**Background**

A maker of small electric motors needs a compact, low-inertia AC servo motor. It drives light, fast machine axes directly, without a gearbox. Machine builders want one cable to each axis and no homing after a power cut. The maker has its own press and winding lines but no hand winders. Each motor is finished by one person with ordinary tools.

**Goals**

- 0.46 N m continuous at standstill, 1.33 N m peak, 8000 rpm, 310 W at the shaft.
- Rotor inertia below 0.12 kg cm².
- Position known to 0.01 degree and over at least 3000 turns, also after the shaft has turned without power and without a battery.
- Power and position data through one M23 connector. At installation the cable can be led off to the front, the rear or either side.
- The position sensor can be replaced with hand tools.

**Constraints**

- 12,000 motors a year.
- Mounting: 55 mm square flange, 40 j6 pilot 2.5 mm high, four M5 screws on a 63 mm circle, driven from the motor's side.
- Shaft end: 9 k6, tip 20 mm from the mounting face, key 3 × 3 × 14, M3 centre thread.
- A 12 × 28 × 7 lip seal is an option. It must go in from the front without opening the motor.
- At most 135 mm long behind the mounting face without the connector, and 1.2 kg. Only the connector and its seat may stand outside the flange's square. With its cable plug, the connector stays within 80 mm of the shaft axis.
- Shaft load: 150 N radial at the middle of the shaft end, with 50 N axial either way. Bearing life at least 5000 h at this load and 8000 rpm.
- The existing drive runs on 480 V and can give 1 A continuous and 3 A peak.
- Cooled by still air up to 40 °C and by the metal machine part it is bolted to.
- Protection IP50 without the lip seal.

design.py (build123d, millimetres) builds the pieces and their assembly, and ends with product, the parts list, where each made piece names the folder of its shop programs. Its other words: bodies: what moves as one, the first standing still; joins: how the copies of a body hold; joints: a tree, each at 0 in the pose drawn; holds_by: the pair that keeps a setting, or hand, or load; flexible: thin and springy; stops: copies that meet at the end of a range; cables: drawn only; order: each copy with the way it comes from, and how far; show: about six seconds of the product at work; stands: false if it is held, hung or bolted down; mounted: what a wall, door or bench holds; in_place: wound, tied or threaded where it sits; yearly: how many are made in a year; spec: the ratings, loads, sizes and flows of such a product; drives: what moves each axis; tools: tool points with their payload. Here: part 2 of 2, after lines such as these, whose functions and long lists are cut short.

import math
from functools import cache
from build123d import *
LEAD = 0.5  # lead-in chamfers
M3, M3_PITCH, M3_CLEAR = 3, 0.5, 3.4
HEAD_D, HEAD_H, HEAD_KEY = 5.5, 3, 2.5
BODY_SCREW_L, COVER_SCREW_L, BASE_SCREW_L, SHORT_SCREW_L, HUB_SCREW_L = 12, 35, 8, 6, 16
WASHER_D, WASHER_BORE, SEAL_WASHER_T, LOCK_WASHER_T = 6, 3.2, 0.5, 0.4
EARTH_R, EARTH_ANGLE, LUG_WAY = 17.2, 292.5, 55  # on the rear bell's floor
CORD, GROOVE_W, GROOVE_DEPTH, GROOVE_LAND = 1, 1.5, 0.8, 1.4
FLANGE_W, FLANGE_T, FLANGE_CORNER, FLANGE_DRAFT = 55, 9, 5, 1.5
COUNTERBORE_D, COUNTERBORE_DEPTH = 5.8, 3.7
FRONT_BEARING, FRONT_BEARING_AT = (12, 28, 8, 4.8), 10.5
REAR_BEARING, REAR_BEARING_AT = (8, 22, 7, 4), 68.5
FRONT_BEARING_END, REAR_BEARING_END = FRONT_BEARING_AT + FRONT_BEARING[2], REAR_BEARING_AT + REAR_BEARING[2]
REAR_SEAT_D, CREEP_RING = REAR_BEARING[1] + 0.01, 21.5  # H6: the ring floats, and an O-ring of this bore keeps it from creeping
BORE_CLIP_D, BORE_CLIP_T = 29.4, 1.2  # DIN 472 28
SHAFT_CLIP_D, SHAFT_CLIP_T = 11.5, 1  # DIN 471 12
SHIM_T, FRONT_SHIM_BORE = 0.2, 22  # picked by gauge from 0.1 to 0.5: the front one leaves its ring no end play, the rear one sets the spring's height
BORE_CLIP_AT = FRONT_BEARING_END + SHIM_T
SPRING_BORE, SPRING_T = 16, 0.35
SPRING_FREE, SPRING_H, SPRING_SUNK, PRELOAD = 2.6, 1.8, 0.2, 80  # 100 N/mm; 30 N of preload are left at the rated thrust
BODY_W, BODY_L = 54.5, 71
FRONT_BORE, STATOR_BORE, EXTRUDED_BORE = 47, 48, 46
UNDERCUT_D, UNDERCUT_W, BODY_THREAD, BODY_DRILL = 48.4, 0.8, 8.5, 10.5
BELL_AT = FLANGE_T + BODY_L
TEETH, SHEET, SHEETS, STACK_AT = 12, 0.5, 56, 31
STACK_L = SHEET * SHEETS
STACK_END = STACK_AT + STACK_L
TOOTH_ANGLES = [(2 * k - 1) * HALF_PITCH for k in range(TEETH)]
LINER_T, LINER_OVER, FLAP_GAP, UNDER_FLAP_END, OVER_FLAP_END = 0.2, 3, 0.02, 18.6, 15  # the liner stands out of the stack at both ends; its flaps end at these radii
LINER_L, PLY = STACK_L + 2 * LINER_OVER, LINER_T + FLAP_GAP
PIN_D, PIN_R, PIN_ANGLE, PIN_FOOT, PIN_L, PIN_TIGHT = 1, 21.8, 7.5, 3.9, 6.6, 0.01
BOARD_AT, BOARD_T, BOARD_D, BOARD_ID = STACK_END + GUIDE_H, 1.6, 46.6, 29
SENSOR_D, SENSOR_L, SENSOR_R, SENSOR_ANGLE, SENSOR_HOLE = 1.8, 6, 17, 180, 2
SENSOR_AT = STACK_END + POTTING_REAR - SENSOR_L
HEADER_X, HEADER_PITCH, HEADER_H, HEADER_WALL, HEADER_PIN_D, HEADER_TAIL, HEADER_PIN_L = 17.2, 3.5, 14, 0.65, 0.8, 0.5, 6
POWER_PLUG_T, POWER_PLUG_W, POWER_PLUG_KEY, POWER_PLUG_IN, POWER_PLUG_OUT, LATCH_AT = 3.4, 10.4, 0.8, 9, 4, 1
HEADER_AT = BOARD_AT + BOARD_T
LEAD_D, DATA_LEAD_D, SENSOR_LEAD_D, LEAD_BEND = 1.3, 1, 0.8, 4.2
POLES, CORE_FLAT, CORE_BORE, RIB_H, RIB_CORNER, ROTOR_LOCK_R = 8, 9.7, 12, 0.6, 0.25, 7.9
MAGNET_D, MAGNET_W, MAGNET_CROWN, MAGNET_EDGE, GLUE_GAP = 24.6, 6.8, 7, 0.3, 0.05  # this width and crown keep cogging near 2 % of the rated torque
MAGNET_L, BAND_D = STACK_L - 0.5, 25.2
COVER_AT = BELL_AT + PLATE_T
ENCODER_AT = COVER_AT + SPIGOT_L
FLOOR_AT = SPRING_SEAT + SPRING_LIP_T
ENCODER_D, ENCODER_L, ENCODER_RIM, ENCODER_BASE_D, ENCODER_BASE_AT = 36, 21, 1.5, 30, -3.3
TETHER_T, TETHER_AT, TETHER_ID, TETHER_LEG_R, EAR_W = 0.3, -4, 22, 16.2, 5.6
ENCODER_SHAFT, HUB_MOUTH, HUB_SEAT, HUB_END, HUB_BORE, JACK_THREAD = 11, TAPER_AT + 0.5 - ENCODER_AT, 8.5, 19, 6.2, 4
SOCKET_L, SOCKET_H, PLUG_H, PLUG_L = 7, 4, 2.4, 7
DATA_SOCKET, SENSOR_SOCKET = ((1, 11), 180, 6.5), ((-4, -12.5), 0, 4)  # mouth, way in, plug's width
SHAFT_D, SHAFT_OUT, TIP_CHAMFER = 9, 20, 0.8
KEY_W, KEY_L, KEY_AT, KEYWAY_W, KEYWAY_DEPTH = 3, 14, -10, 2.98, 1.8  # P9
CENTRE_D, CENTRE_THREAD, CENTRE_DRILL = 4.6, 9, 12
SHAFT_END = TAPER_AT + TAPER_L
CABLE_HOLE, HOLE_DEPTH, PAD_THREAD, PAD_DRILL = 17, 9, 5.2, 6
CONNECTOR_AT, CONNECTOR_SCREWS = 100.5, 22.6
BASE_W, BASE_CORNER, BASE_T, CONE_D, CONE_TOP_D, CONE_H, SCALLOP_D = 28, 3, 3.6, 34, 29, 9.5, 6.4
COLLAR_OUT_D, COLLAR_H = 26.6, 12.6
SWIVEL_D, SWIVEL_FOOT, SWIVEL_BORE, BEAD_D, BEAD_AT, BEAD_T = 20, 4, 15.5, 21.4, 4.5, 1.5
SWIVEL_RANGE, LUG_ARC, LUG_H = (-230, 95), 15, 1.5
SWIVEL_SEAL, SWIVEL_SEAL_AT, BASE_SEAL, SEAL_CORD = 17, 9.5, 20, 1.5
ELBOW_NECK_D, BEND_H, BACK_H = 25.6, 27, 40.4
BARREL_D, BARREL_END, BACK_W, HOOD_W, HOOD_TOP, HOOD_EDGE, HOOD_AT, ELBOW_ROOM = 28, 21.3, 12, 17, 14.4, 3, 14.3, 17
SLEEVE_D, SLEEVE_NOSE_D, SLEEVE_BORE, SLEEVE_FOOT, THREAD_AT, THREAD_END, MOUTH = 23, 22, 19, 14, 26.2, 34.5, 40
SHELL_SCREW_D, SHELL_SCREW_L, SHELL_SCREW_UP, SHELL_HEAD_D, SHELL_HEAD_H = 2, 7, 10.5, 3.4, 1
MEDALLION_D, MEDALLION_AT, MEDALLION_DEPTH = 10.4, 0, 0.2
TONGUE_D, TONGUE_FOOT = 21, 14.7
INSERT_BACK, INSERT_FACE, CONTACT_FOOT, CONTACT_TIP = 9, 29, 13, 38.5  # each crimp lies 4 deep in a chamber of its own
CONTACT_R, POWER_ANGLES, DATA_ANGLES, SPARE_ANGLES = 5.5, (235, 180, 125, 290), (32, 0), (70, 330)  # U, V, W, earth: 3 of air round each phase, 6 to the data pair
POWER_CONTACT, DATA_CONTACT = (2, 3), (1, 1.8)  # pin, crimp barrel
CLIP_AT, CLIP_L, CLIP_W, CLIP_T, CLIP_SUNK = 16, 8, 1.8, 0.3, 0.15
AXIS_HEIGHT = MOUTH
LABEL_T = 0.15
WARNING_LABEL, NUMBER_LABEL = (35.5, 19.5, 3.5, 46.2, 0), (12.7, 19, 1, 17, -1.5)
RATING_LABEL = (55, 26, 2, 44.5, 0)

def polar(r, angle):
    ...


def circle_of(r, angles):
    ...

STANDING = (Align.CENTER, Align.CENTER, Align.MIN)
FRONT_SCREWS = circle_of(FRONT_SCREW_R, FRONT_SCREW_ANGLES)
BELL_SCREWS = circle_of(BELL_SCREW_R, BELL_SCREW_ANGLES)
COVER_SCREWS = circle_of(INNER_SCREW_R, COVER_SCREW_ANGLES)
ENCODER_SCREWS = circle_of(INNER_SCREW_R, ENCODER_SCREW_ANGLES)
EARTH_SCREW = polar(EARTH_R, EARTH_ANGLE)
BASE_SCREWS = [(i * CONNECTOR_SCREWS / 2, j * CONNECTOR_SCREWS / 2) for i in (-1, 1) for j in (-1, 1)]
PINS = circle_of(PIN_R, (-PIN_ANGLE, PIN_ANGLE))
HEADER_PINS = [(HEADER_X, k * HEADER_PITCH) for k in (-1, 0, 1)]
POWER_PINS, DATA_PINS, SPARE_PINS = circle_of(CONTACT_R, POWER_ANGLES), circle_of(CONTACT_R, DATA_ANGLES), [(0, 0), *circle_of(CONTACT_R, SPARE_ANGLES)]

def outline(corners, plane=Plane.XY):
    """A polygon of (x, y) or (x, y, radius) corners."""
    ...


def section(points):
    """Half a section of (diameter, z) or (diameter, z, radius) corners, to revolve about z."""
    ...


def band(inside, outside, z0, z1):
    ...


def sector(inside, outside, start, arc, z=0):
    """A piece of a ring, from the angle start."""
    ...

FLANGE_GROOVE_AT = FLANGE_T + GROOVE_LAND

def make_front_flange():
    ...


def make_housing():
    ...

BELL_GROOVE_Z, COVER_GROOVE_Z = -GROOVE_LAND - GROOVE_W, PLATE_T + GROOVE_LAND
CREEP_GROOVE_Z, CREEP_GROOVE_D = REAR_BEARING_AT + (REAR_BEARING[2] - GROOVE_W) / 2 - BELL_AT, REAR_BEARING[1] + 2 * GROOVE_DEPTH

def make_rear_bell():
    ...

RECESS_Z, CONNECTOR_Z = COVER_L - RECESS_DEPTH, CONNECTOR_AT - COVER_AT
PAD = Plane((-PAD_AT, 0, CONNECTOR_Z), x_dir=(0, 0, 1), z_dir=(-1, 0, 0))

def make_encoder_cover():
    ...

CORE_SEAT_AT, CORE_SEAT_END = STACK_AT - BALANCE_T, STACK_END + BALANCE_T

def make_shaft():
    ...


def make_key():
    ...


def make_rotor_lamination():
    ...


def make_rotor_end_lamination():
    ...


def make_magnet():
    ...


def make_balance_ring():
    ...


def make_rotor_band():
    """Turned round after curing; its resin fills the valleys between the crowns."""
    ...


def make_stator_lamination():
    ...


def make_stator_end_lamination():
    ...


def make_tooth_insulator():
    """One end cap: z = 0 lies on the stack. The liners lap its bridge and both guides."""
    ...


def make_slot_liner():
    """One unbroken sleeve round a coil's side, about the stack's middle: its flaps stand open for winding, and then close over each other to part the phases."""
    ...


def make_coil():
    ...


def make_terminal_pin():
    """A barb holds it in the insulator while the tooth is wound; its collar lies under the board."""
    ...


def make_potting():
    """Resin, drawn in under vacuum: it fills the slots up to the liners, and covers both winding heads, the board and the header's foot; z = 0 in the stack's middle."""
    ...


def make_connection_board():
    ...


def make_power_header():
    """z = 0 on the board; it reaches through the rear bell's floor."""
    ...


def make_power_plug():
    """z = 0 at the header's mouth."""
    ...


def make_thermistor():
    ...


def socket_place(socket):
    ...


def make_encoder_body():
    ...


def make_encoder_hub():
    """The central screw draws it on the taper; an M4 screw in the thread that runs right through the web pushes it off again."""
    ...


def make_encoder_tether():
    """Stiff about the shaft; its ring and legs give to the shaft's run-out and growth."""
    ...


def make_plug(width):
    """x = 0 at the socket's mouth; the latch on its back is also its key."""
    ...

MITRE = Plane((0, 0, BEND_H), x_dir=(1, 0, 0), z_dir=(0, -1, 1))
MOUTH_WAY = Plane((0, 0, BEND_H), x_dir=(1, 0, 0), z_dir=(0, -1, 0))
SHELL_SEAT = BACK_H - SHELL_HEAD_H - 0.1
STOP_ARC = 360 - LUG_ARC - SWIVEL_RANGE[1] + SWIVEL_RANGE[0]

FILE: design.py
def make_connector_base():
    with BuildPart() as base:
        with BuildSketch():
            RectangleRounded(BASE_W, BASE_W, BASE_CORNER)
        extrude(amount=COLLAR_H)
        revolve(section([(0, 0), (2 * BASE_W, 0), (2 * BASE_W, BASE_T), (CONE_D, BASE_T), (CONE_TOP_D, CONE_H), (COLLAR_OUT_D, CONE_H), (COLLAR_OUT_D, COLLAR_H - 0.6), (COLLAR_OUT_D - 1.2, COLLAR_H), (0, COLLAR_H)]),
                Axis.Z, mode=Mode.INTERSECT)
        with Locations(BASE_SCREWS), Locations((0, 0, COLLAR_H)):
            CounterBoreHole(M3_CLEAR / 2 - 0.1, SCALLOP_D / 2, COLLAR_H - BASE_T)
        bore = SWIVEL_D + 0.06
        revolve(section([(0, 0), (CABLE_HOLE, 0), (CABLE_HOLE, SWIVEL_FOOT - LUG_H - 0.2), (bore, SWIVEL_FOOT - LUG_H - 0.2), (bore, BEAD_AT - 0.05), (BEAD_D + 0.2, BEAD_AT - 0.05), (BEAD_D + 0.2, BEAD_AT + BEAD_T + 0.05),
                         (bore, BEAD_AT + BEAD_T + 0.05), (bore, COLLAR_H), (0, COLLAR_H)]), Axis.Z, mode=Mode.SUBTRACT)
        revolve(band(BASE_SEAL - 0.4, BASE_SEAL + 2 * SEAL_CORD + 0.8, 0, 0.8 * SEAL_CORD), Axis.Z, mode=Mode.SUBTRACT)
        extrude(sector(CABLE_HOLE, bore + 1, SWIVEL_RANGE[1] + LUG_ARC / 2, STOP_ARC, SWIVEL_FOOT - LUG_H - 0.2), LUG_H, dir=(0, 0, 1))  # the swivel's stop
    return base.part


def barrel_section(to_pad=False):
    """Round, with a flat back; to_pad carries its full width on toward the motor."""
    with BuildSketch(MOUTH_WAY.offset(-HOOD_TOP - 1)) as sketch:
        Circle(BARREL_D / 2)
        Polygon((-10, 9.5), (10, 9.5), (BACK_W / 2, BACK_H - BEND_H), (-BACK_W / 2, BACK_H - BEND_H), align=None)
        with Locations((0, BACK_H - BEND_H)):
            Rectangle(BARREL_D, 2, align=(Align.CENTER, Align.MIN), mode=Mode.SUBTRACT)
        if to_pad:
            Rectangle(BARREL_D, BEND_H, align=(Align.CENTER, Align.MAX))
    return sketch.sketch


def tongue_plan(play, z):
    """Half a disc on the inside of the bend."""
    with BuildSketch(Plane.XY.offset(z)) as plan:
        Circle(TONGUE_D / 2 + play)
        with Locations((0, play)):
            Rectangle(BARREL_D, BARREL_D, align=(Align.CENTER, Align.MIN), mode=Mode.SUBTRACT)
    return plan.sketch


def make_elbow_neck():
    hood = [(HOOD_W / 2, HOOD_TOP, HOOD_EDGE), (HOOD_W / 2, 0)]
    with BuildPart() as shell:
        with BuildSketch(Plane.XY.offset(HOOD_AT)):
            Circle(BARREL_D / 2 - 0.1)
            add(outline(hood[::-1] + [(-x, *rest) for x, *rest in hood]))
        extrude(amount=BACK_H - HOOD_AT)
        split(bisect_by=Plane((0, 11, HOOD_AT), x_dir=(1, 0, 0), z_dir=(0, 0.6, 0.8)), keep=Keep.TOP)
        extrude(barrel_section(True), 2 * BARREL_D, mode=Mode.INTERSECT)
    with BuildPart() as neck:
        root = SWIVEL_D - 1.6 * SEAL_CORD
        revolve(section([(0, SWIVEL_FOOT), (SWIVEL_D, SWIVEL_FOOT), (SWIVEL_D, BEAD_AT), (BEAD_D, BEAD_AT), (BEAD_D, BEAD_AT + BEAD_T), (SWIVEL_D, BEAD_AT + BEAD_T), (SWIVEL_D, SWIVEL_SEAL_AT - 1), (root, SWIVEL_SEAL_AT - 1),
                         (root, SWIVEL_SEAL_AT + 1), (SWIVEL_D, SWIVEL_SEAL_AT + 1), (SWIVEL_D, COLLAR_H + 0.05), (ELBOW_NECK_D, COLLAR_H + 0.05), (ELBOW_NECK_D, BACK_H), (0, BACK_H)]), Axis.Z)
        add(shell.part)
        split(bisect_by=MITRE, keep=Keep.BOTTOM)
        revolve(section([(0, 0), (SWIVEL_BORE, 0), (SWIVEL_BORE, COLLAR_H), (ELBOW_ROOM, COLLAR_H + 3), (ELBOW_ROOM, BACK_H), (0, BACK_H)]), Axis.Z, mode=Mode.SUBTRACT)
        extrude(tongue_plan(0.03, TONGUE_FOOT - 0.2), BEND_H, dir=(0, 0, 1), mode=Mode.SUBTRACT)
        extrude(sector(CABLE_HOLE, SWIVEL_D, -LUG_ARC / 2, LUG_ARC, SWIVEL_FOOT), LUG_H, dir=(0, 0, -1))
        with Locations((0, SHELL_SCREW_UP, SHELL_SEAT)):
            Hole(SHELL_SCREW_D / 2, SHELL_SCREW_L + 1)
    return neck.part


def make_elbow_barrel():
    """Its tongue sits in the neck and takes the plug's leverage, so that the screw only holds the shells together."""
    with BuildPart() as tongue:
        extrude(tongue_plan(0, TONGUE_FOOT), BEND_H - TONGUE_FOOT, dir=(0, 0, 1))
        Cylinder(ELBOW_ROOM / 2, BEND_H, align=STANDING, mode=Mode.SUBTRACT)
    with BuildPart() as barrel:
        extrude(barrel_section(), HOOD_TOP + 1 + BARREL_END)
        chamfer(barrel.faces().sort_by(Axis.Y)[0].edges(), 0.4)
        split(bisect_by=MITRE, keep=Keep.TOP)
        add(tongue.part)
        with BuildSketch(MOUTH_WAY.offset(-HOOD_TOP)):
            Circle(ELBOW_ROOM / 2)
        extrude(amount=HOOD_TOP + BARREL_END, mode=Mode.SUBTRACT)
        with BuildSketch(MOUTH_WAY.offset(SLEEVE_FOOT)):
            Circle(SLEEVE_NOSE_D / 2)
        extrude(amount=BARREL_END, mode=Mode.SUBTRACT)
        with Locations((0, SHELL_SCREW_UP, BACK_H)):
            CounterBoreHole(SHELL_SCREW_D / 2 + 0.1, SHELL_HEAD_D / 2 + 0.1, BACK_H - SHELL_SEAT, depth=6)
        with Locations((0, MEDALLION_AT, BACK_H)):
            Hole(MEDALLION_D / 2, MEDALLION_DEPTH)
    return barrel.part


def make_elbow_screw():
    """Closes the elbow's two shells over the wires."""
    with BuildPart() as screw:
        revolve(section([(0, -SHELL_SCREW_L), (SHELL_SCREW_D, -SHELL_SCREW_L), (SHELL_SCREW_D, 0), (SHELL_HEAD_D, 0), (SHELL_HEAD_D, SHELL_HEAD_H), (0, SHELL_HEAD_H)]), Axis.Z)
        with BuildSketch(Plane.XY.offset(SHELL_HEAD_H)):
            RegularPolygon(0.75, 6, major_radius=False)
        extrude(amount=-0.8, mode=Mode.SUBTRACT)
    return screw.part


def make_connector_sleeve():
    """M23 x 1, at its major diameter, with three pairs of quick-lock grooves; z runs from the bend to the mouth."""
    with BuildPart() as sleeve:
        revolve(section([(SLEEVE_BORE, SLEEVE_FOOT), (SLEEVE_NOSE_D, SLEEVE_FOOT), (SLEEVE_NOSE_D, BARREL_END), (SLEEVE_D + 0.6, BARREL_END), (SLEEVE_D + 0.6, BARREL_END + 1.2), (SLEEVE_NOSE_D - 0.4, BARREL_END + 1.6),
                         (SLEEVE_NOSE_D - 0.4, THREAD_AT - 1.4), (SLEEVE_D + 0.6, THREAD_AT - 1), (SLEEVE_D + 0.6, THREAD_AT), (SLEEVE_D, THREAD_AT + 0.3), (SLEEVE_D, THREAD_END - 0.5), (SLEEVE_NOSE_D, THREAD_END),
                         (SLEEVE_NOSE_D, MOUTH - LEAD), (SLEEVE_NOSE_D - 2 * LEAD, MOUTH), (SLEEVE_BORE + 0.8, MOUTH), (SLEEVE_BORE, MOUTH - 0.4)]), Axis.Z)
        with BuildSketch(Plane.XY.offset(THREAD_AT)):
            for start in (25, 60):
                with PolarLocations(SLEEVE_NOSE_D / 2 + 0.7, 3, start):
                    Rectangle(2, 3.6)
        extrude(amount=THREAD_END - THREAD_AT, mode=Mode.SUBTRACT)
    return sleeve.part


def make_connector_insert():
    with BuildPart() as insert:
        revolve(section([(0, INSERT_BACK), (ELBOW_ROOM - 0.2, INSERT_BACK), (ELBOW_ROOM - 0.2, SLEEVE_FOOT), (SLEEVE_BORE, SLEEVE_FOOT), (SLEEVE_BORE, INSERT_FACE), (0, INSERT_FACE)]), Axis.Z)
        with Locations(POWER_PINS):
            Hole(POWER_CONTACT[1] / 2)
        with Locations(DATA_PINS + SPARE_PINS):
            Hole(DATA_CONTACT[1] / 2)
        with BuildSketch(Plane.XY.offset(CLIP_AT)):  # pocket of the earth clip
            with PolarLocations(CONTACT_R, 1, POWER_ANGLES[3]):
                Rectangle(SLEEVE_BORE, CLIP_W + 0.1, align=(Align.MIN, Align.CENTER))
        extrude(amount=CLIP_L, mode=Mode.SUBTRACT)
        with Locations((0, SLEEVE_BORE / 2 - 1, INSERT_FACE)):  # key for the plug
            Box(2, 1.8, MOUTH - INSERT_FACE - 2, align=STANDING)
    return insert.part


def make_earth_clip():
    """A bow that stands on the earth contact and presses on the sleeve's bare bore: it bonds sleeve, barrel and neck, whatever the swivel does."""
    foot, crest = CONTACT_R + POWER_CONTACT[1] / 2, SLEEVE_BORE / 2 + CLIP_SUNK - CLIP_T
    half = [(foot, 0), (foot, 1), (crest, CLIP_L / 2 - 0.6)]
    path = half + [(x, CLIP_L - z) for x, z in reversed(half)]
    with BuildPart() as clip:
        extrude(outline(path + [(x + CLIP_T, z) for x, z in reversed(path)], Plane.XZ), CLIP_W / 2, both=True)
    return clip.part


def make_contact(pin, barrel):
    with BuildPart() as contact:
        revolve(section([(0, CONTACT_FOOT), (barrel, CONTACT_FOOT), (barrel, INSERT_FACE), (pin, INSERT_FACE), (pin, CONTACT_TIP - pin / 2), (pin / 3, CONTACT_TIP), (0, CONTACT_TIP)]), Axis.Z)
    return contact.part


# ---------------------------------------------------------------- standard parts and labels

def make_cap_screw(length):
    with BuildPart() as screw:
        revolve(section([(0, -length), (M3 - 0.7, -length), (M3, 0.35 - length), (M3, 0), (HEAD_D, 0), (HEAD_D, HEAD_H - 0.3), (HEAD_D - 0.5, HEAD_H), (0, HEAD_H)]), Axis.Z)
        with BuildSketch(Plane.XY.offset(HEAD_H)):
            RegularPolygon(HEAD_KEY / 2, 6, major_radius=False)
        extrude(amount=-1.65, mode=Mode.SUBTRACT)
    return screw.part


def make_sealing_washer():
    with BuildPart() as washer:
        revolve(band(WASHER_BORE, WASHER_D, 0, SEAL_WASHER_T), Axis.Z)
    return washer.part


def make_lock_washer():
    """Pressed flat."""
    with BuildPart() as washer:
        with BuildSketch():
            Circle(WASHER_D / 2)
            Circle(WASHER_BORE / 2, mode=Mode.SUBTRACT)
            with PolarLocations(WASHER_D / 2, 9):
                Rectangle(1.4, 0.3, mode=Mode.SUBTRACT)
        extrude(amount=LOCK_WASHER_T)
    return washer.part


def make_inner_ring(bore, outside, width, ball):
    pitch = (bore + outside) / 2
    with BuildPart() as ring:
        revolve(band(bore, pitch - 0.65 * ball, 0, width), Axis.Z)
        with Locations((0, 0, width / 2)), PolarLocations(pitch / 2, 8):
            Sphere(ball / 2)
    return ring.part


def make_outer_ring(bore, outside, width, ball):
    """With both shields."""
    pitch = (bore + outside) / 2
    with BuildPart() as ring:
        revolve(band(pitch + 0.65 * ball, outside, 0, width), Axis.Z)
        for z in (0.3, width - 0.7):
            revolve(band(pitch - 0.65 * ball + 0.1, pitch + ball, z, z + 0.4), Axis.Z)
        with Locations((0, 0, width / 2)):
            Torus(pitch / 2, ball / 2 + 0.02, mode=Mode.SUBTRACT)
    return ring.part


def make_circlip(inside, outside, thickness, lug_r):
    with BuildPart() as clip:
        with BuildSketch():
            Circle(outside / 2)
            Circle(inside / 2, mode=Mode.SUBTRACT)
            half_gap = math.degrees(2.6 / lug_r)
            Polygon((0, 0), *circle_of(outside, (-half_gap, half_gap)), align=None, mode=Mode.SUBTRACT)
            with Locations(circle_of(lug_r, (-half_gap, half_gap))):
                Circle(1.7)
                Circle(0.85, mode=Mode.SUBTRACT)
        extrude(amount=thickness)
    return clip.part


def make_shim(bore, seat):
    with BuildPart() as shim:
        revolve(band(bore, seat - 0.2, 0, SHIM_T), Axis.Z)
    return shim.part


def make_wave_spring():
    width, rise = (REAR_BEARING[1] - 0.4 - SPRING_BORE) / 2, SPRING_H + SPRING_SUNK - SPRING_T
    with BuildPart() as spring:
        for angle in range(5, 356, 10):
            with BuildSketch(Plane((0, 0, 0), x_dir=(*polar(1, angle), 0), z_dir=(*polar(1, angle - 90), 0))):
                with Locations(((SPRING_BORE + width) / 2, SPRING_T / 2 + rise * math.sin(math.radians(1.5 * (angle - 25))) ** 2)):
                    Rectangle(width, SPRING_T)
        loft()
    return spring.part


def make_o_ring(bore, cord):
    with BuildPart() as ring:
        Torus((bore + cord) / 2, cord / 2)
    return ring.part


LUG_T, LUG_BARREL, LUG_REACH = 0.6, 2.4, 7.5


def make_earth_lug():
    with BuildPart() as lug:
        with BuildSketch():
            Circle(HEAD_D / 2)
            Rectangle(LUG_REACH, LUG_BARREL - 0.4, align=(Align.MIN, Align.CENTER))
            Circle(M3_CLEAR / 2 - 0.1, mode=Mode.SUBTRACT)
        extrude(amount=LUG_T)
        with BuildSketch(Plane.YZ.offset(LUG_REACH)):
            with Locations((0, LUG_BARREL / 2 + 0.1)):
                Circle(LUG_BARREL / 2)
        extrude(amount=-3.5)
    return lug.part


def make_label(length, height, corner, *place):
    with BuildPart() as label:
        with BuildSketch():
            RectangleRounded(length, height, corner)
        extrude(amount=LABEL_T)
    return label.part


def make_warning_label():
    return make_label(*WARNING_LABEL)


def make_number_label():
    return make_label(*NUMBER_LABEL)


def make_rating_label():
    return make_label(*RATING_LABEL)


# ---------------------------------------------------------------- places

MOTOR = Plane((0, 0, AXIS_HEIGHT), x_dir=(-1, 0, 0), z_dir=(0, 1, 0)).location


def at(station, xy=(0, 0), turn=0):
    """On the motor's axis, z to the rear."""
    return MOTOR * Pos(*xy, station) * Rot(0, 0, turn)


def on_side(label, side):
    return at(label[3], (side * BODY_W / 2, label[4])) * Rot(0, 90 * side, 0)


FORWARD = Rot(180, 0, 0)
ON_PAD = at(COVER_AT) * PAD.location
IN_BARREL = ON_PAD * MOUTH_WAY.location
STACK_MID = STACK_AT + STACK_L / 2
LUG_PLACE = at(FLOOR_AT, EARTH_SCREW, LUG_WAY)

if __name__ == "__main__":
    stator_sheet, stator_end, rotor_sheet = make_stator_lamination(), make_stator_end_lamination(), make_rotor_lamination()
    insulator, liner, coil, pin = make_tooth_insulator(), make_slot_liner(), make_coil(), make_terminal_pin()
    magnet, balance_ring, seal_washer = make_magnet(), make_balance_ring(), make_sealing_washer()
    body_screw, long_screw, base_screw, short_screw = (make_cap_screw(length) for length in (BODY_SCREW_L, COVER_SCREW_L, BASE_SCREW_L, SHORT_SCREW_L))
    seal, power_contact, data_contact = make_o_ring(FRONT_BORE - 2 * CORD, CORD), make_contact(*POWER_CONTACT), make_contact(*DATA_CONTACT)
    assembly = Compound(children=[
        at(FLANGE_T) * make_housing(),  # Housing-1
        at(0) * make_front_flange(),  # Front flange-1
        at(BELL_AT) * make_rear_bell(),  # Rear bell-1
        at(COVER_AT) * make_encoder_cover(),  # Encoder cover-1
        *[at(STACK_AT + k * SHEET, turn=a) * stator_sheet for a in TOOTH_ANGLES for k in range(SHEETS - 1)],  # Stator lamination
        *[at(STACK_END - SHEET, turn=a) * stator_end for a in TOOTH_ANGLES],  # Stator end lamination
        *[place * insulator for a in TOOTH_ANGLES for place in (at(STACK_AT, turn=a) * FORWARD, at(STACK_END, turn=a))],  # Tooth insulator
        *[at(STACK_END + PIN_FOOT, turn=a) * Pos(*p) * pin for a in TOOTH_ANGLES for p in PINS],  # Terminal pin
        *[at(STACK_MID, turn=a) * coil for a in TOOTH_ANGLES],  # Coil
        *[at(STACK_MID, turn=a) * side * liner for a in TOOTH_ANGLES for side in (Pos(), FORWARD)],  # Slot liner
        at(BOARD_AT) * make_connection_board(),  # Connection board-1
        at(HEADER_AT) * make_power_header(),  # Power header-1
        at(HEADER_AT + HEADER_H) * make_power_plug(),  # Power plug-1
        at(SENSOR_AT, polar(SENSOR_R, SENSOR_ANGLE)) * make_thermistor(),  # Thermistor-1
        at(STACK_MID) * make_potting(),  # Potting-1
        at(0) * make_shaft(),  # Shaft-1
        at(KEY_AT, (SHAFT_D / 2 - KEYWAY_DEPTH, 0)) * make_key(),  # Key-1
        *[at(STACK_AT + k * SHEET) * rotor_sheet for k in range(SHEETS - 1)],  # Rotor lamination
        at(STACK_END - SHEET) * make_rotor_end_lamination(),  # Rotor end lamination-1
        *[at(STACK_MID - MAGNET_L / 2, turn=k * 360 / POLES) * magnet for k in range(POLES)],  # Magnet
        *[at(station) * balance_ring for station in (CORE_SEAT_AT, STACK_END)],  # Balance ring
        at(CORE_SEAT_AT) * make_rotor_band(),  # Rotor band-1
        at(FRONT_BEARING_AT) * make_inner_ring(*FRONT_BEARING),  # Front bearing inner-1
        at(FRONT_BEARING_AT) * make_outer_ring(*FRONT_BEARING),  # Front bearing outer-1
        at(REAR_BEARING_AT) * make_inner_ring(*REAR_BEARING),  # Rear bearing inner-1
        at(REAR_BEARING_AT) * make_outer_ring(*REAR_BEARING),  # Rear bearing outer-1
        at(FRONT_BEARING_END) * make_shim(FRONT_SHIM_BORE, FRONT_BEARING[1]),  # Front shim-1
        at(BORE_CLIP_AT) * make_circlip(BORE_CLIP_D - 5.4, BORE_CLIP_D, BORE_CLIP_T, BORE_CLIP_D / 2 - 2.8),  # Bore circlip-1
        at(FRONT_BEARING_AT - SHAFT_CLIP_T) * make_circlip(SHAFT_CLIP_D, SHAFT_CLIP_D + 3.6, SHAFT_CLIP_T, SHAFT_CLIP_D / 2 + 2),  # Shaft circlip-1
        at(REAR_BEARING_END) * make_shim(SPRING_BORE, REAR_BEARING[1]),  # Shim-1
        at(REAR_BEARING_END + SHIM_T) * make_wave_spring(),  # Wave spring-1
        at(BELL_AT + CREEP_GROOVE_Z + GROOVE_W / 2) * make_o_ring(CREEP_RING, CORD),  # Bearing O-ring-1
        at(ENCODER_AT) * make_encoder_body(),  # Encoder body-1
        at(ENCODER_AT) * make_encoder_hub(),  # Encoder hub-1
        at(ENCODER_AT) * make_encoder_tether(),  # Encoder tether-1
        at(ENCODER_AT + HUB_SEAT) * make_cap_screw(HUB_SCREW_L),  # Hub screw-1
        at(ENCODER_AT) * socket_place(DATA_SOCKET) * make_plug(DATA_SOCKET[2]),  # Data plug-1
        at(ENCODER_AT) * socket_place(SENSOR_SOCKET) * make_plug(SENSOR_SOCKET[2]),  # Sensor plug-1
        LUG_PLACE * make_earth_lug(),  # Earth lug-1
        LUG_PLACE * Pos(0, 0, LUG_T) * make_lock_washer(),  # Lock washer-1
        LUG_PLACE * Pos(0, 0, LUG_T + LOCK_WASHER_T) * short_screw,  # Earth screw-1
        *[at(COUNTERBORE_DEPTH, p) * FORWARD * body_screw for p in FRONT_SCREWS],  # Front screw
        *[at(COVER_AT, p) * body_screw for p in BELL_SCREWS],  # Bell screw
        *[at(ENCODER_AT + TETHER_T, p) * short_screw for p in ENCODER_SCREWS],  # Encoder screw
        *[at(COVER_AT + RECESS_Z, p) * seal_washer for p in COVER_SCREWS],  # Sealing washer
        *[at(COVER_AT + RECESS_Z + SEAL_WASHER_T, p) * long_screw for p in COVER_SCREWS],  # Cover screw
        *[ON_PAD * Pos(*p, BASE_T) * base_screw for p in BASE_SCREWS],  # Connector screw
        *[at(station + GROOVE_W / 2) * seal for station in (FLANGE_GROOVE_AT, BELL_AT + COVER_GROOVE_Z)],  # Spigot O-ring
        at(BELL_AT + BELL_GROOVE_Z + GROOVE_W / 2) * make_o_ring(STATOR_BORE - 2 * CORD, CORD),  # Bell O-ring-1
        ON_PAD * Pos(0, 0, 0.4 * SEAL_CORD) * make_o_ring(BASE_SEAL, SEAL_CORD),  # Base O-ring-1
        ON_PAD * Pos(0, 0, SWIVEL_SEAL_AT) * make_o_ring(SWIVEL_SEAL, SEAL_CORD),  # Swivel O-ring-1
        ON_PAD * make_connector_base(),  # Connector base-1
        ON_PAD * make_elbow_neck(),  # Elbow neck-1
        ON_PAD * make_elbow_barrel(),  # Elbow barrel-1
        ON_PAD * Pos(0, SHELL_SCREW_UP, SHELL_SEAT) * make_elbow_screw(),  # Elbow screw-1
        IN_BARREL * make_connector_sleeve(),  # Connector sleeve-1
        IN_BARREL * make_connector_insert(),  # Connector insert-1
        IN_BARREL * Pos(0, 0, CLIP_AT) * Rot(0, 0, POWER_ANGLES[3]) * make_earth_clip(),  # Earth clip-1
        *[IN_BARREL * Pos(*p) * power_contact for p in POWER_PINS],  # Power contact
        *[IN_BARREL * Pos(*p) * data_contact for p in DATA_PINS],  # Data contact
        on_side(WARNING_LABEL, -1) * make_warning_label(),  # Warning label-1
        on_side(NUMBER_LABEL, -1) * make_number_label(),  # Number label-1
        on_side(RATING_LABEL, 1) * make_rating_label(),  # Rating label-1
    ])


def copies(name, count, first=1):
    return [f"{name}-{k}" for k in range(first, first + count)]


def spot(r, angle, station):
    return list(at(station, polar(r, angle)).position)


def on_pad(across, up, height):
    return list((ON_PAD * Pos(across, up, height)).position)


def radial(angle):
    x, z = polar(1, angle)
    return [-x, 0, z]


AFT, FORE, OUT, IN, DOWN = [0, 1, 0], [0, -1, 0], [1, 0, 0], [-1, 0, 0], [0, 0, -1]
# One bought receptacle, named as the two halves in which it is fitted
SWIVEL = "swivel flange of an M23 angled receptacle, 28 mm square"
CONNECTOR = "M23 angled receptacle, 9 places, quick-lock, earth bonded to the shell, 630 V 20 A"
ENCODER = "optical multi-turn absolute encoder 36 mm, taper hub 1:10, spring tether, 18 + 12 bit, single-cable, 7-12 V 60 mA, 12000 rpm"
STACKS = [[*copies("Stator lamination", SHEETS - 1, 1 + k * (SHEETS - 1)), f"Stator end lamination-{k + 1}"] for k in range(TEETH)]
ROTOR_STACK, MAGNETS = [*copies("Rotor lamination", SHEETS - 1), "Rotor end lamination-1"], copies("Magnet", POLES)
CONTACTS = copies("Power contact", len(POWER_PINS)) + copies("Data contact", len(DATA_PINS))
BARREL = ["Elbow barrel-1", "Connector sleeve-1", "Connector insert-1", "Earth clip-1", *CONTACTS]


def tapped(places, z, depth):
    return [{"male": False, "d": M3, "pitch": M3_PITCH, "from": [*p, z], "to": [*p, z + depth]} for p in places]


def put(names, way, travel):
    return {"put": [names] if isinstance(names, str) else names, "from": way, "travel": travel}


def stacked(sheets):
    """Done by the stamping die: each blank is pressed on the one before, and the stack leaves it as one part."""
    return [{"put": sheets[:1]}, *[put(sheet, AFT, 5) for sheet in sheets[1:]]]


def locked(sheets):
    return [[a, b, "press"] for a, b in zip(sheets, sheets[1:])]


def segment_steps(k):
    """One tooth's stack: capped from both ends, pinned, lined from both sides and wound."""
    return [{"put": [f"@stack {k + 1}"]}, put(f"Tooth insulator-{2 * k + 1}", FORE, 20), put(f"Tooth insulator-{2 * k + 2}", AFT, 20), put(copies("Terminal pin", 2, 2 * k + 1), AFT, 10),
            *[put(name, radial(TOOTH_ANGLES[k] + side), 10) for name, side in zip(copies("Slot liner", 2, 2 * k + 1), (90, -90))], {"put": [f"Coil-{k + 1}"], "in_place": "wound"}]


def segment_joins(k):
    front, rear, winding = f"Tooth insulator-{2 * k + 1}", f"Tooth insulator-{2 * k + 2}", f"Coil-{k + 1}"
    return [*locked(STACKS[k]),
            [STACKS[k][SHEETS // 2], STACKS[k - 1][SHEETS // 2], "weld"],
            *[[pin, other, how] for pin in copies("Terminal pin", 2, 2 * k + 1) for other, how in ((rear, "press"), (winding, "solder"), ("Connection board-1", "solder"))],
            [winding, front, "tie"], [winding, rear, "tie"], *[[name, "Potting-1", "glue"] for name in (winding, *copies("Slot liner", 2, 2 * k + 1))]]


WAY_R, WAY_AT = 20.4, ENCODER_AT + ENCODER_L + 3  # leads run beside the encoder at this radius, and across its back at this station


def way(x, y, station, heading):
    return ["motor", list(at(station, (x, y)).position), heading]


def beside(y, side):
    return side * math.sqrt(WAY_R ** 2 - y ** 2)


def up_and_over(y, side):
    """Along the encoder on that side, and round its rear edge."""
    x = beside(y, side)
    return [way(x, y, ENCODER_AT + 6, AFT), way(x, y, WAY_AT - LEAD_BEND, AFT), way(x - side * LEAD_BEND, y, WAY_AT, [side, 0, 0])]


def into_elbow(y, pin):
    """Off the encoder's back, through the cover's cable hole, along the swivel, and down into a contact's crimp."""
    x, (across, up) = beside(y, -1), pin
    return [way(x + LEAD_BEND, y, WAY_AT, OUT), way(x, y, WAY_AT - LEAD_BEND, FORE), way(x, y, CONNECTOR_AT + LEAD_BEND, FORE), way(x - LEAD_BEND, y, CONNECTOR_AT, OUT),
            ["elbow", on_pad(across, up + 0.5, BEND_H - INSERT_BACK - 0.5), OUT],
            *[["elbow", on_pad(across, -depth, BEND_H + up), DOWN] for depth in (INSERT_BACK, CONTACT_FOOT)]]


def plug_tail(socket, across):
    return list((at(ENCODER_AT) * socket_place(socket) * Pos(SOCKET_L - 2 - PLUG_L, across)).position)


# Supply: a separate 480 V class drive (680 V link) gives 0.8 A at stall and 2.5 A peak, and holds the fuses, the current limit and the stop circuit.
#   U, V, W   2 mm contacts -> three 0.35 mm2 leads -> keyed plug -> header on the connection board -> four coils in series a phase, in star
#             (120 turns of 0.265 mm wire a coil: 13 ohms a phase, 0.57 N m/A, 35 V at 1000 rpm)
#   Earth     2 mm contact -> earth clip -> elbow; the same contact -> green lead -> ring lug on the rear bell
#   Encoder   1 mm contacts -> one twisted pair for 7-12 V, 60 mA and data -> four-pin plug
#   Winding thermistor -> two leads -> the encoder's two-pin plug
# Every lead has ETFE for 600 V, so two layers lie between a phase and a signal. The receptacle's leads are crimped and tested on the bench;
# their way across the encoder's back is the slack with which the cover comes off and is laid aside.
CABLES = [
    *[{"d": LEAD_D, "finish": f"{colour} plastic",
       "through": [way(*start, HEADER_AT + HEADER_H + POWER_PLUG_OUT, AFT), *up_and_over(start[1], 1), way(0, y - 2.5, WAY_AT, OUT), *into_elbow(y, pin)]}
      for colour, start, y, pin in zip(("brown", "black", "blue"), HEADER_PINS, (-4.5, -3, -1.5), POWER_PINS)],
    {"d": LEAD_D, "finish": "green plastic", "through": [["motor", list((LUG_PLACE * Pos(LUG_REACH, 0, LUG_BARREL / 2 + 0.1)).position), radial(LUG_WAY)],
                                                       way(15.3, -7.5, FLOOR_AT + 3.5, [-0.8, 0.6, 0]), way(18, -7.8, FLOOR_AT + 10, [-0.2, 1, 0]),
                                                       *up_and_over(-7.8, 1), way(0, -8.5, WAY_AT, OUT), *into_elbow(-6, POWER_PINS[3])]},
    *[{"d": DATA_LEAD_D, "finish": f"{colour} plastic",
       "through": [["motor", plug_tail(DATA_SOCKET, across), IN], way(7, DATA_SOCKET[0][1] - across, WAY_AT - 1, IN), way(11 - across, 7, WAY_AT, DOWN), way(7, 3 + across, WAY_AT, OUT),
                   *into_elbow(3 + across, pin)]}
      for colour, across, pin in zip(("white", "grey"), (0.6, -0.6), DATA_PINS)],
    *[{"d": SENSOR_LEAD_D, "finish": "red plastic",
       "through": [way(-SENSOR_R, across, SENSOR_AT + SENSOR_L, AFT), way(-SENSOR_R, across - 2, FLOOR_AT + 1, [0, 1, -0.3]), *up_and_over(across - 8.5, -1), ["motor", plug_tail(SENSOR_SOCKET, across), IN]]}
      for across in (-0.45, 0.45)],
]

product = {
    "name": "AC servo motor, 63 mm bolt circle",
    "yearly": 12000,
    "pieces": {
        "Housing": {"folder": "housing", "material": "aluminium 6063-T6", "finish": "#1d201e paint",
                    "threads": tapped(FRONT_SCREWS, 0, BODY_THREAD) + tapped(BELL_SCREWS, BODY_L, -BODY_THREAD)},
        "Front flange": {"folder": "front_flange", "material": "aluminium A380", "finish": "aluminium"},
        "Rear bell": {"folder": "rear_bell", "material": "aluminium A380", "finish": "#1d201e paint"},
        "Encoder cover": {"folder": "encoder_cover", "material": "aluminium A380", "finish": "#1d201e paint"},
        "Stator lamination": {"folder": "stator_lamination", "material": "electrical steel M400-50A", "finish": "steel"},
        "Stator end lamination": {"folder": "stator_end_lamination", "material": "electrical steel M400-50A", "finish": "steel"},
        "Tooth insulator": {"folder": "tooth_insulator", "material": "PBT-GF30 V0", "finish": "#e8e0c8 plastic"},
        "Connection board": {"folder": "connection_board", "material": "FR4", "finish": "green plastic"},
        "Shaft": {"folder": "shaft", "material": "steel C45", "finish": "steel", "threads": tapped([(0, 0)], SHAFT_END, -CENTRE_THREAD)},

        "Rotor lamination": {"folder": "rotor_lamination", "material": "electrical steel M400-50A", "finish": "steel"},
        "Rotor end lamination": {"folder": "rotor_end_lamination", "material": "electrical steel M400-50A", "finish": "steel"},
        "Balance ring": {"folder": "balance_ring", "material": "brass C260", "finish": "brass"},
        "Warning label": {"folder": "warning_label", "material": "PET", "finish": "#eef0d2 plastic"},
        "Number label": {"folder": "number_label", "material": "PET", "finish": "white plastic"},
        "Rating label": {"folder": "rating_label", "material": "PET", "finish": "#d8d8d8 plastic"},
        "Coil": {"bought": "enamelled copper wire 0.265 mm, grade 2, class 200, 10.2 m", "material": "copper", "finish": "copper", "grams": 5.2},
        "Slot liner": {"bought": f"aramid slot paper {LINER_T} x {LINER_L:.0f}, class H, cut and creased from the reel", "finish": "#efe6c4 plastic", "grams": 0.13},
        "Terminal pin": {"bought": "tinned brass solder pin with barb and collar 1 x 6.6", "material": "brass C260", "finish": "tin", "grams": 0.05},
        "Thermistor": {"bought": "NTC thermistor 10 kohm in an insulating sleeve, 200 C", "finish": "black plastic", "grams": 0.04},
        "Potting": {"bought": "epoxy resin for vacuum potting, class F", "material": "epoxy", "finish": "clear", "grams": 16},
        "Magnet": {"bought": f"NdFeB loaf magnet N42SH, {MAGNET_W} x {MAGNET_L}, crown R{MAGNET_CROWN}", "finish": "nickel", "grams": 3.2},
        "Rotor band": {"bought": "glass banding tape with epoxy, 0.3 mm", "finish": "#b9a25c plastic", "grams": 3},
        "Key": {"bought": "parallel key DIN 6885 A 3 x 3 x 14", "material": "steel C45", "finish": "steel", "grams": 1},
        "Front bearing inner": {"bought": "ball bearing 6001-2Z C4", "material": "bearing steel 100Cr6", "finish": "steel", "grams": 6},
        "Front bearing outer": {"bought": "ball bearing 6001-2Z C4", "material": "bearing steel 100Cr6", "finish": "blackened steel", "grams": 16},
        "Rear bearing inner": {"bought": "ball bearing 608-2Z C3", "material": "bearing steel 100Cr6", "finish": "steel", "grams": 3},
        "Rear bearing outer": {"bought": "ball bearing 608-2Z C3", "material": "bearing steel 100Cr6", "finish": "steel", "grams": 9},
        "Bore circlip": {"bought": "retaining ring (circlip) DIN 472 28 x 1.2", "material": "spring steel", "finish": "blackened steel", "grams": 2, "flexible": True},
        "Shaft circlip": {"bought": "retaining ring (circlip) DIN 471 12 x 1", "material": "spring steel", "finish": "blackened steel", "grams": 0.5, "flexible": True},
        "Front shim": {"bought": "shim ring DIN 988 22 x 28 x 0.2", "material": "spring steel", "finish": "steel", "grams": 0.4},
        "Shim": {"bought": "shim ring DIN 988 16 x 22 x 0.2", "material": "spring steel", "finish": "steel", "grams": 0.3},
        "Wave spring": {"bought": f"wave spring washer for bearing 608, {SPRING_T} thick, free height {SPRING_FREE}, {PRELOAD} N at {SPRING_H}", "material": "spring steel", "finish": "blackened steel", "grams": 0.4, "flexible": True},
        "Encoder body": {"bought": ENCODER, "finish": "#9aa0a6 plastic", "grams": 56},
        "Encoder hub": {"bought": ENCODER, "finish": "steel", "grams": 13},
        "Encoder tether": {"bought": ENCODER, "material": "stainless spring steel 301", "finish": "steel", "grams": 1, "flexible": True},
        "Power header": {"bought": "keyed shrouded header, 3 pins, 3.5 mm, 630 V 5 A, 150 C", "finish": "black plastic", "grams": 0.9},
        "Power plug": {"bought": "keyed latching crimp plug, 3 pins, 3.5 mm, 630 V 5 A, 150 C", "material": "PA6-GF30 V0", "finish": "black plastic", "grams": 0.7},
        "Data plug": {"bought": "latching crimp plug, 4 pins, 1.25 mm", "material": "PA6", "finish": "white plastic", "grams": 0.2},
        "Sensor plug": {"bought": "latching crimp plug, 2 pins, 1.25 mm", "material": "PA6", "finish": "white plastic", "grams": 0.1},
        "Earth lug": {"bought": "crimp ring terminal M3, tinned copper", "material": "copper", "finish": "tin", "grams": 0.3},
        "Lock washer": {"bought": "serrated lock washer DIN 6798 A 3.2", "material": "spring steel", "finish": "zinc steel", "grams": 0.06},
        "Sealing washer": {"bought": "soft aluminium sealing washer 3.2 x 6 x 0.5", "material": "aluminium 1050-H14", "finish": "aluminium", "grams": 0.03},
        "Earth screw": {"bought": f"ISO4762 M3x{SHORT_SCREW_L}"},
        "Hub screw": {"bought": f"ISO4762 M3x{HUB_SCREW_L}"},
        "Front screw": {"bought": f"ISO4762 M3x{BODY_SCREW_L}", "finish": "steel"},
        "Bell screw": {"bought": f"ISO4762 M3x{BODY_SCREW_L}", "finish": "blackened steel"},
        "Encoder screw": {"bought": f"ISO4762 M3x{SHORT_SCREW_L}"},
        "Cover screw": {"bought": f"ISO4762 M3x{COVER_SCREW_L}", "finish": "blackened steel"},
        "Connector screw": {"bought": f"ISO4762 M3x{BASE_SCREW_L}", "finish": "blackened steel"},
        "Spigot O-ring": {"bought": "ORING 45x1"},
        "Bell O-ring": {"bought": "ORING 46x1"},
        "Bearing O-ring": {"bought": f"ORING {CREEP_RING}x{CORD}"},
        "Base O-ring": {"bought": "ORING 20x1.5"},
        "Swivel O-ring": {"bought": SWIVEL, "material": "rubber FKM", "finish": "black rubber", "grams": 0.2},
        "Connector base": {"bought": SWIVEL, "material": "zinc", "finish": "#151716 paint", "grams": 24},
        "Elbow neck": {"bought": SWIVEL, "material": "zinc", "finish": "#151716 paint", "grams": 34,
                       "threads": [{"male": False, "d": SHELL_SCREW_D, "pitch": 0.4, "from": [0, SHELL_SCREW_UP, BEND_H + SHELL_SCREW_UP], "to": [0, SHELL_SCREW_UP, SHELL_SEAT - SHELL_SCREW_L - 1]}]},
        "Elbow screw": {"bought": "low-head socket screw M2 x 7", "material": "bolt steel 23MnB4", "finish": "blackened steel", "grams": 0.2,
                        "threads": [{"male": True, "d": SHELL_SCREW_D, "pitch": 0.4, "from": [0, 0, 0], "to": [0, 0, -SHELL_SCREW_L]}]},
        "Elbow barrel": {"bought": CONNECTOR, "material": "zinc", "finish": "#151716 paint", "grams": 31},
        "Connector sleeve": {"bought": CONNECTOR, "material": "zinc", "finish": "nickel", "grams": 18},
        "Connector insert": {"bought": CONNECTOR, "material": "PA6", "finish": "#e07818 plastic", "grams": 4},
        "Earth clip": {"bought": CONNECTOR, "material": "phosphor bronze", "finish": "tin", "grams": 0.04, "flexible": True},
        "Power contact": {"bought": CONNECTOR, "material": "brass C360", "finish": "brass", "grams": 1.1},
        "Data contact": {"bought": CONNECTOR, "material": "brass C360", "finish": "brass", "grams": 0.4},
    },
    "bodies": {
        "motor": ["Housing-1"],
        "rotor": ["Shaft-1", "Key-1", *ROTOR_STACK, *MAGNETS, *copies("Balance ring", 2), "Rotor band-1", "Front bearing inner-1", "Rear bearing inner-1", "Shaft circlip-1",
                  "Encoder hub-1", "Hub screw-1"],
        "elbow": ["Elbow neck-1", "Swivel O-ring-1", "Elbow screw-1", *BARREL],
    },
    "joins": [
        *[join for k in range(TEETH) for join in segment_joins(k)],
        ["Thermistor-1", "Potting-1", "glue"], ["Connection board-1", "Potting-1", "glue"], ["Power header-1", "Connection board-1", "solder"], ["Power header-1", "Potting-1", "glue"],
        ["Potting-1", "Housing-1", "glue"],
        *locked(ROTOR_STACK), *[[name, "Shaft-1", "press"] for name in (*ROTOR_STACK, "Key-1", "Front bearing inner-1", "Rear bearing inner-1")],
        ["Balance ring-1", ROTOR_STACK[0], "glue"], ["Balance ring-2", ROTOR_STACK[-1], "glue"],
        *[[name, "Rotor band-1", "glue"] for name in (*MAGNETS, *copies("Balance ring", 2))],  # each magnet is also glued across all sheets of the core
        ["Front bearing outer-1", "Front flange-1", "press"], ["Bore circlip-1", "Front flange-1", "snap"], ["Shaft circlip-1", "Shaft-1", "snap"],
        ["Power plug-1", "Power header-1", "snap"], ["Data plug-1", "Encoder body-1", "snap"], ["Sensor plug-1", "Encoder body-1", "snap"],
        *[[name, "Housing-1", "glue"] for name in ("Warning label-1", "Number label-1", "Rating label-1")],
    ],
    "joints": [
        {"name": "shaft", "type": "hinge", "on": "motor", "moves": "rotor", "at": [0, 0, AXIS_HEIGHT], "axis": FORE},
        {"name": "swivel", "type": "hinge", "on": "motor", "moves": "elbow", "at": on_pad(0, 0, 0), "axis": OUT, "range": list(SWIVEL_RANGE),
         "holds_by": ["Swivel O-ring-1", "Connector base-1"]},
    ],
    "stops": [{"joint": "swivel", "at": end, "between": ["Elbow neck-1", "Connector base-1"]} for end in SWIVEL_RANGE],
    "drives": [{"joint": "shaft", "by": ["Coil-1", "Magnet-1"], "rated": 0.46, "peak": 1.33, "speed": 8000 * 6, "brake": False}],
    "tools": [{"on": "Shaft-1", "at": spot(0, 0, KEY_AT), "payload_kg": 15}],  # the radial shaft load of 150 N
    "cables": CABLES,
    "order": [
        *[{"group": f"stack {k + 1}", "steps": stacked(sheets)} for k, sheets in enumerate(STACKS)], {"group": "rotor core", "steps": stacked(ROTOR_STACK)},
        *[{"group": f"tooth {k + 1}", "steps": segment_steps(k)} for k in range(TEETH)],
        # The teeth are closed round a mandrel in a sizing collet, and welded there. The mandrel's keys in the slot mouths then clock the ring to the housing's screw holes.
        {"group": "ring", "steps": [{"put": ["@tooth 1"]}, *[put(f"@tooth {k + 1}", AFT, 50) for k in range(1, TEETH)]]},
        {"group": "board", "steps": [{"put": ["Connection board-1"]}, put("Power header-1", AFT, 10)]},
        {"group": "stator", "steps": [{"put": ["@ring"]}, put("@board", AFT, 10), put("Thermistor-1", AFT, 10)]},
        {"group": "bell", "steps": [{"put": ["Rear bell-1"]}, put("Bell O-ring-1", FORE, 30), put("Spigot O-ring-2", AFT, 10),
                                    put("Wave spring-1", FORE, 15), put("Shim-1", FORE, 15), put("Bearing O-ring-1", FORE, 10)]},
        {"group": "armature", "steps": [{"put": ["Shaft-1"]}, put("Balance ring-1", AFT, 65), put("@rotor core", AFT, 65),
                                        *[put(name, radial(k * 360 / POLES), 10) for k, name in enumerate(MAGNETS)], put("Balance ring-2", AFT, 35),
                                        {"put": ["Rotor band-1"], "in_place": "wound"}, put(["Rear bearing inner-1", "Rear bearing outer-1"], AFT, 25)]},
        {"group": "front end", "steps": [{"put": ["Front flange-1"]}, put("Spigot O-ring-1", AFT, 15), put(["Front bearing inner-1", "Front bearing outer-1"], AFT, 15), put("Front shim-1", AFT, 10),
                                         put("Bore circlip-1", AFT, 10), put("@armature", AFT, 45), put("Shaft circlip-1", FORE, 35)]},
        # The plugs and the lug pass the swivel and the cover's cable hole.
        {"group": "cover", "steps": [{"put": ["Encoder cover-1"]}, put("Base O-ring-1", OUT, 5), put(["Connector base-1", "Elbow neck-1", "Swivel O-ring-1"], OUT, 10),
                                     *[{"put": [name], "path": [[BASE_SCREW_L + 0.1, 0, 0], [0, *p]]} for name, p in zip(copies("Connector screw", 4), BASE_SCREWS)],
                                     put(BARREL, OUT, 30), put("Elbow screw-1", OUT, 12)]},
        {"put": ["Housing-1"]}, put("@stator", AFT, 65), {"put": ["Potting-1"], "in_place": "poured"},
        put("@bell", AFT, 25), put(copies("Bell screw", 4), AFT, 20),
        put("@front end", FORE, 95), put(copies("Front screw", 4), FORE, 20),
        # The cover waits beside the motor, on its leads.
        put("Earth lug-1", AFT, 15), put("Lock washer-1", AFT, 15), put("Earth screw-1", AFT, 20), put("Power plug-1", AFT, 20),
        put(["Encoder body-1", "Encoder hub-1", "Encoder tether-1"], AFT, 15), put("Hub screw-1", AFT, 35), put(copies("Encoder screw", 2), AFT, 35),
        put("Data plug-1", IN, 25), put("Sensor plug-1", OUT, 25),
        put("@cover", AFT, 40), put(copies("Sealing washer", 4), AFT, 10), put(copies("Cover screw", 4), AFT, 45),
        put("Key-1", IN, 10), put(["Warning label-1", "Number label-1"], OUT, 5), put("Rating label-1", IN, 5),
    ],
    "show": [{"move": {"swivel": -90}, "seconds": 1}, {"move": {"shaft": 1080}, "seconds": 1.5}, {"move": {"shaft": 990}, "seconds": 0.5}, {"move": {"shaft": 900}, "seconds": 0.5},
             {"move": {"shaft": 0}, "seconds": 1.5}, {"move": {"swivel": 0}, "seconds": 1}],
    "stands": False,
    "mounted": ["Front flange-1"],
    "spec": {"grams": 1050, "volts": 480, "watts": 310, "ip": 50, "mates": [["Front flange-1", "PCD 63"]],
             "loads": [{"on": "Shaft-1", "newtons": 150, "way": DOWN, "at": spot(0, 0, KEY_AT)}, {"on": "Shaft-1", "newtons": 50, "way": AFT, "at": spot(0, 0, -SHAFT_OUT)},
                       {"joint": "shaft", "newton_metres": 1.33}]},
}
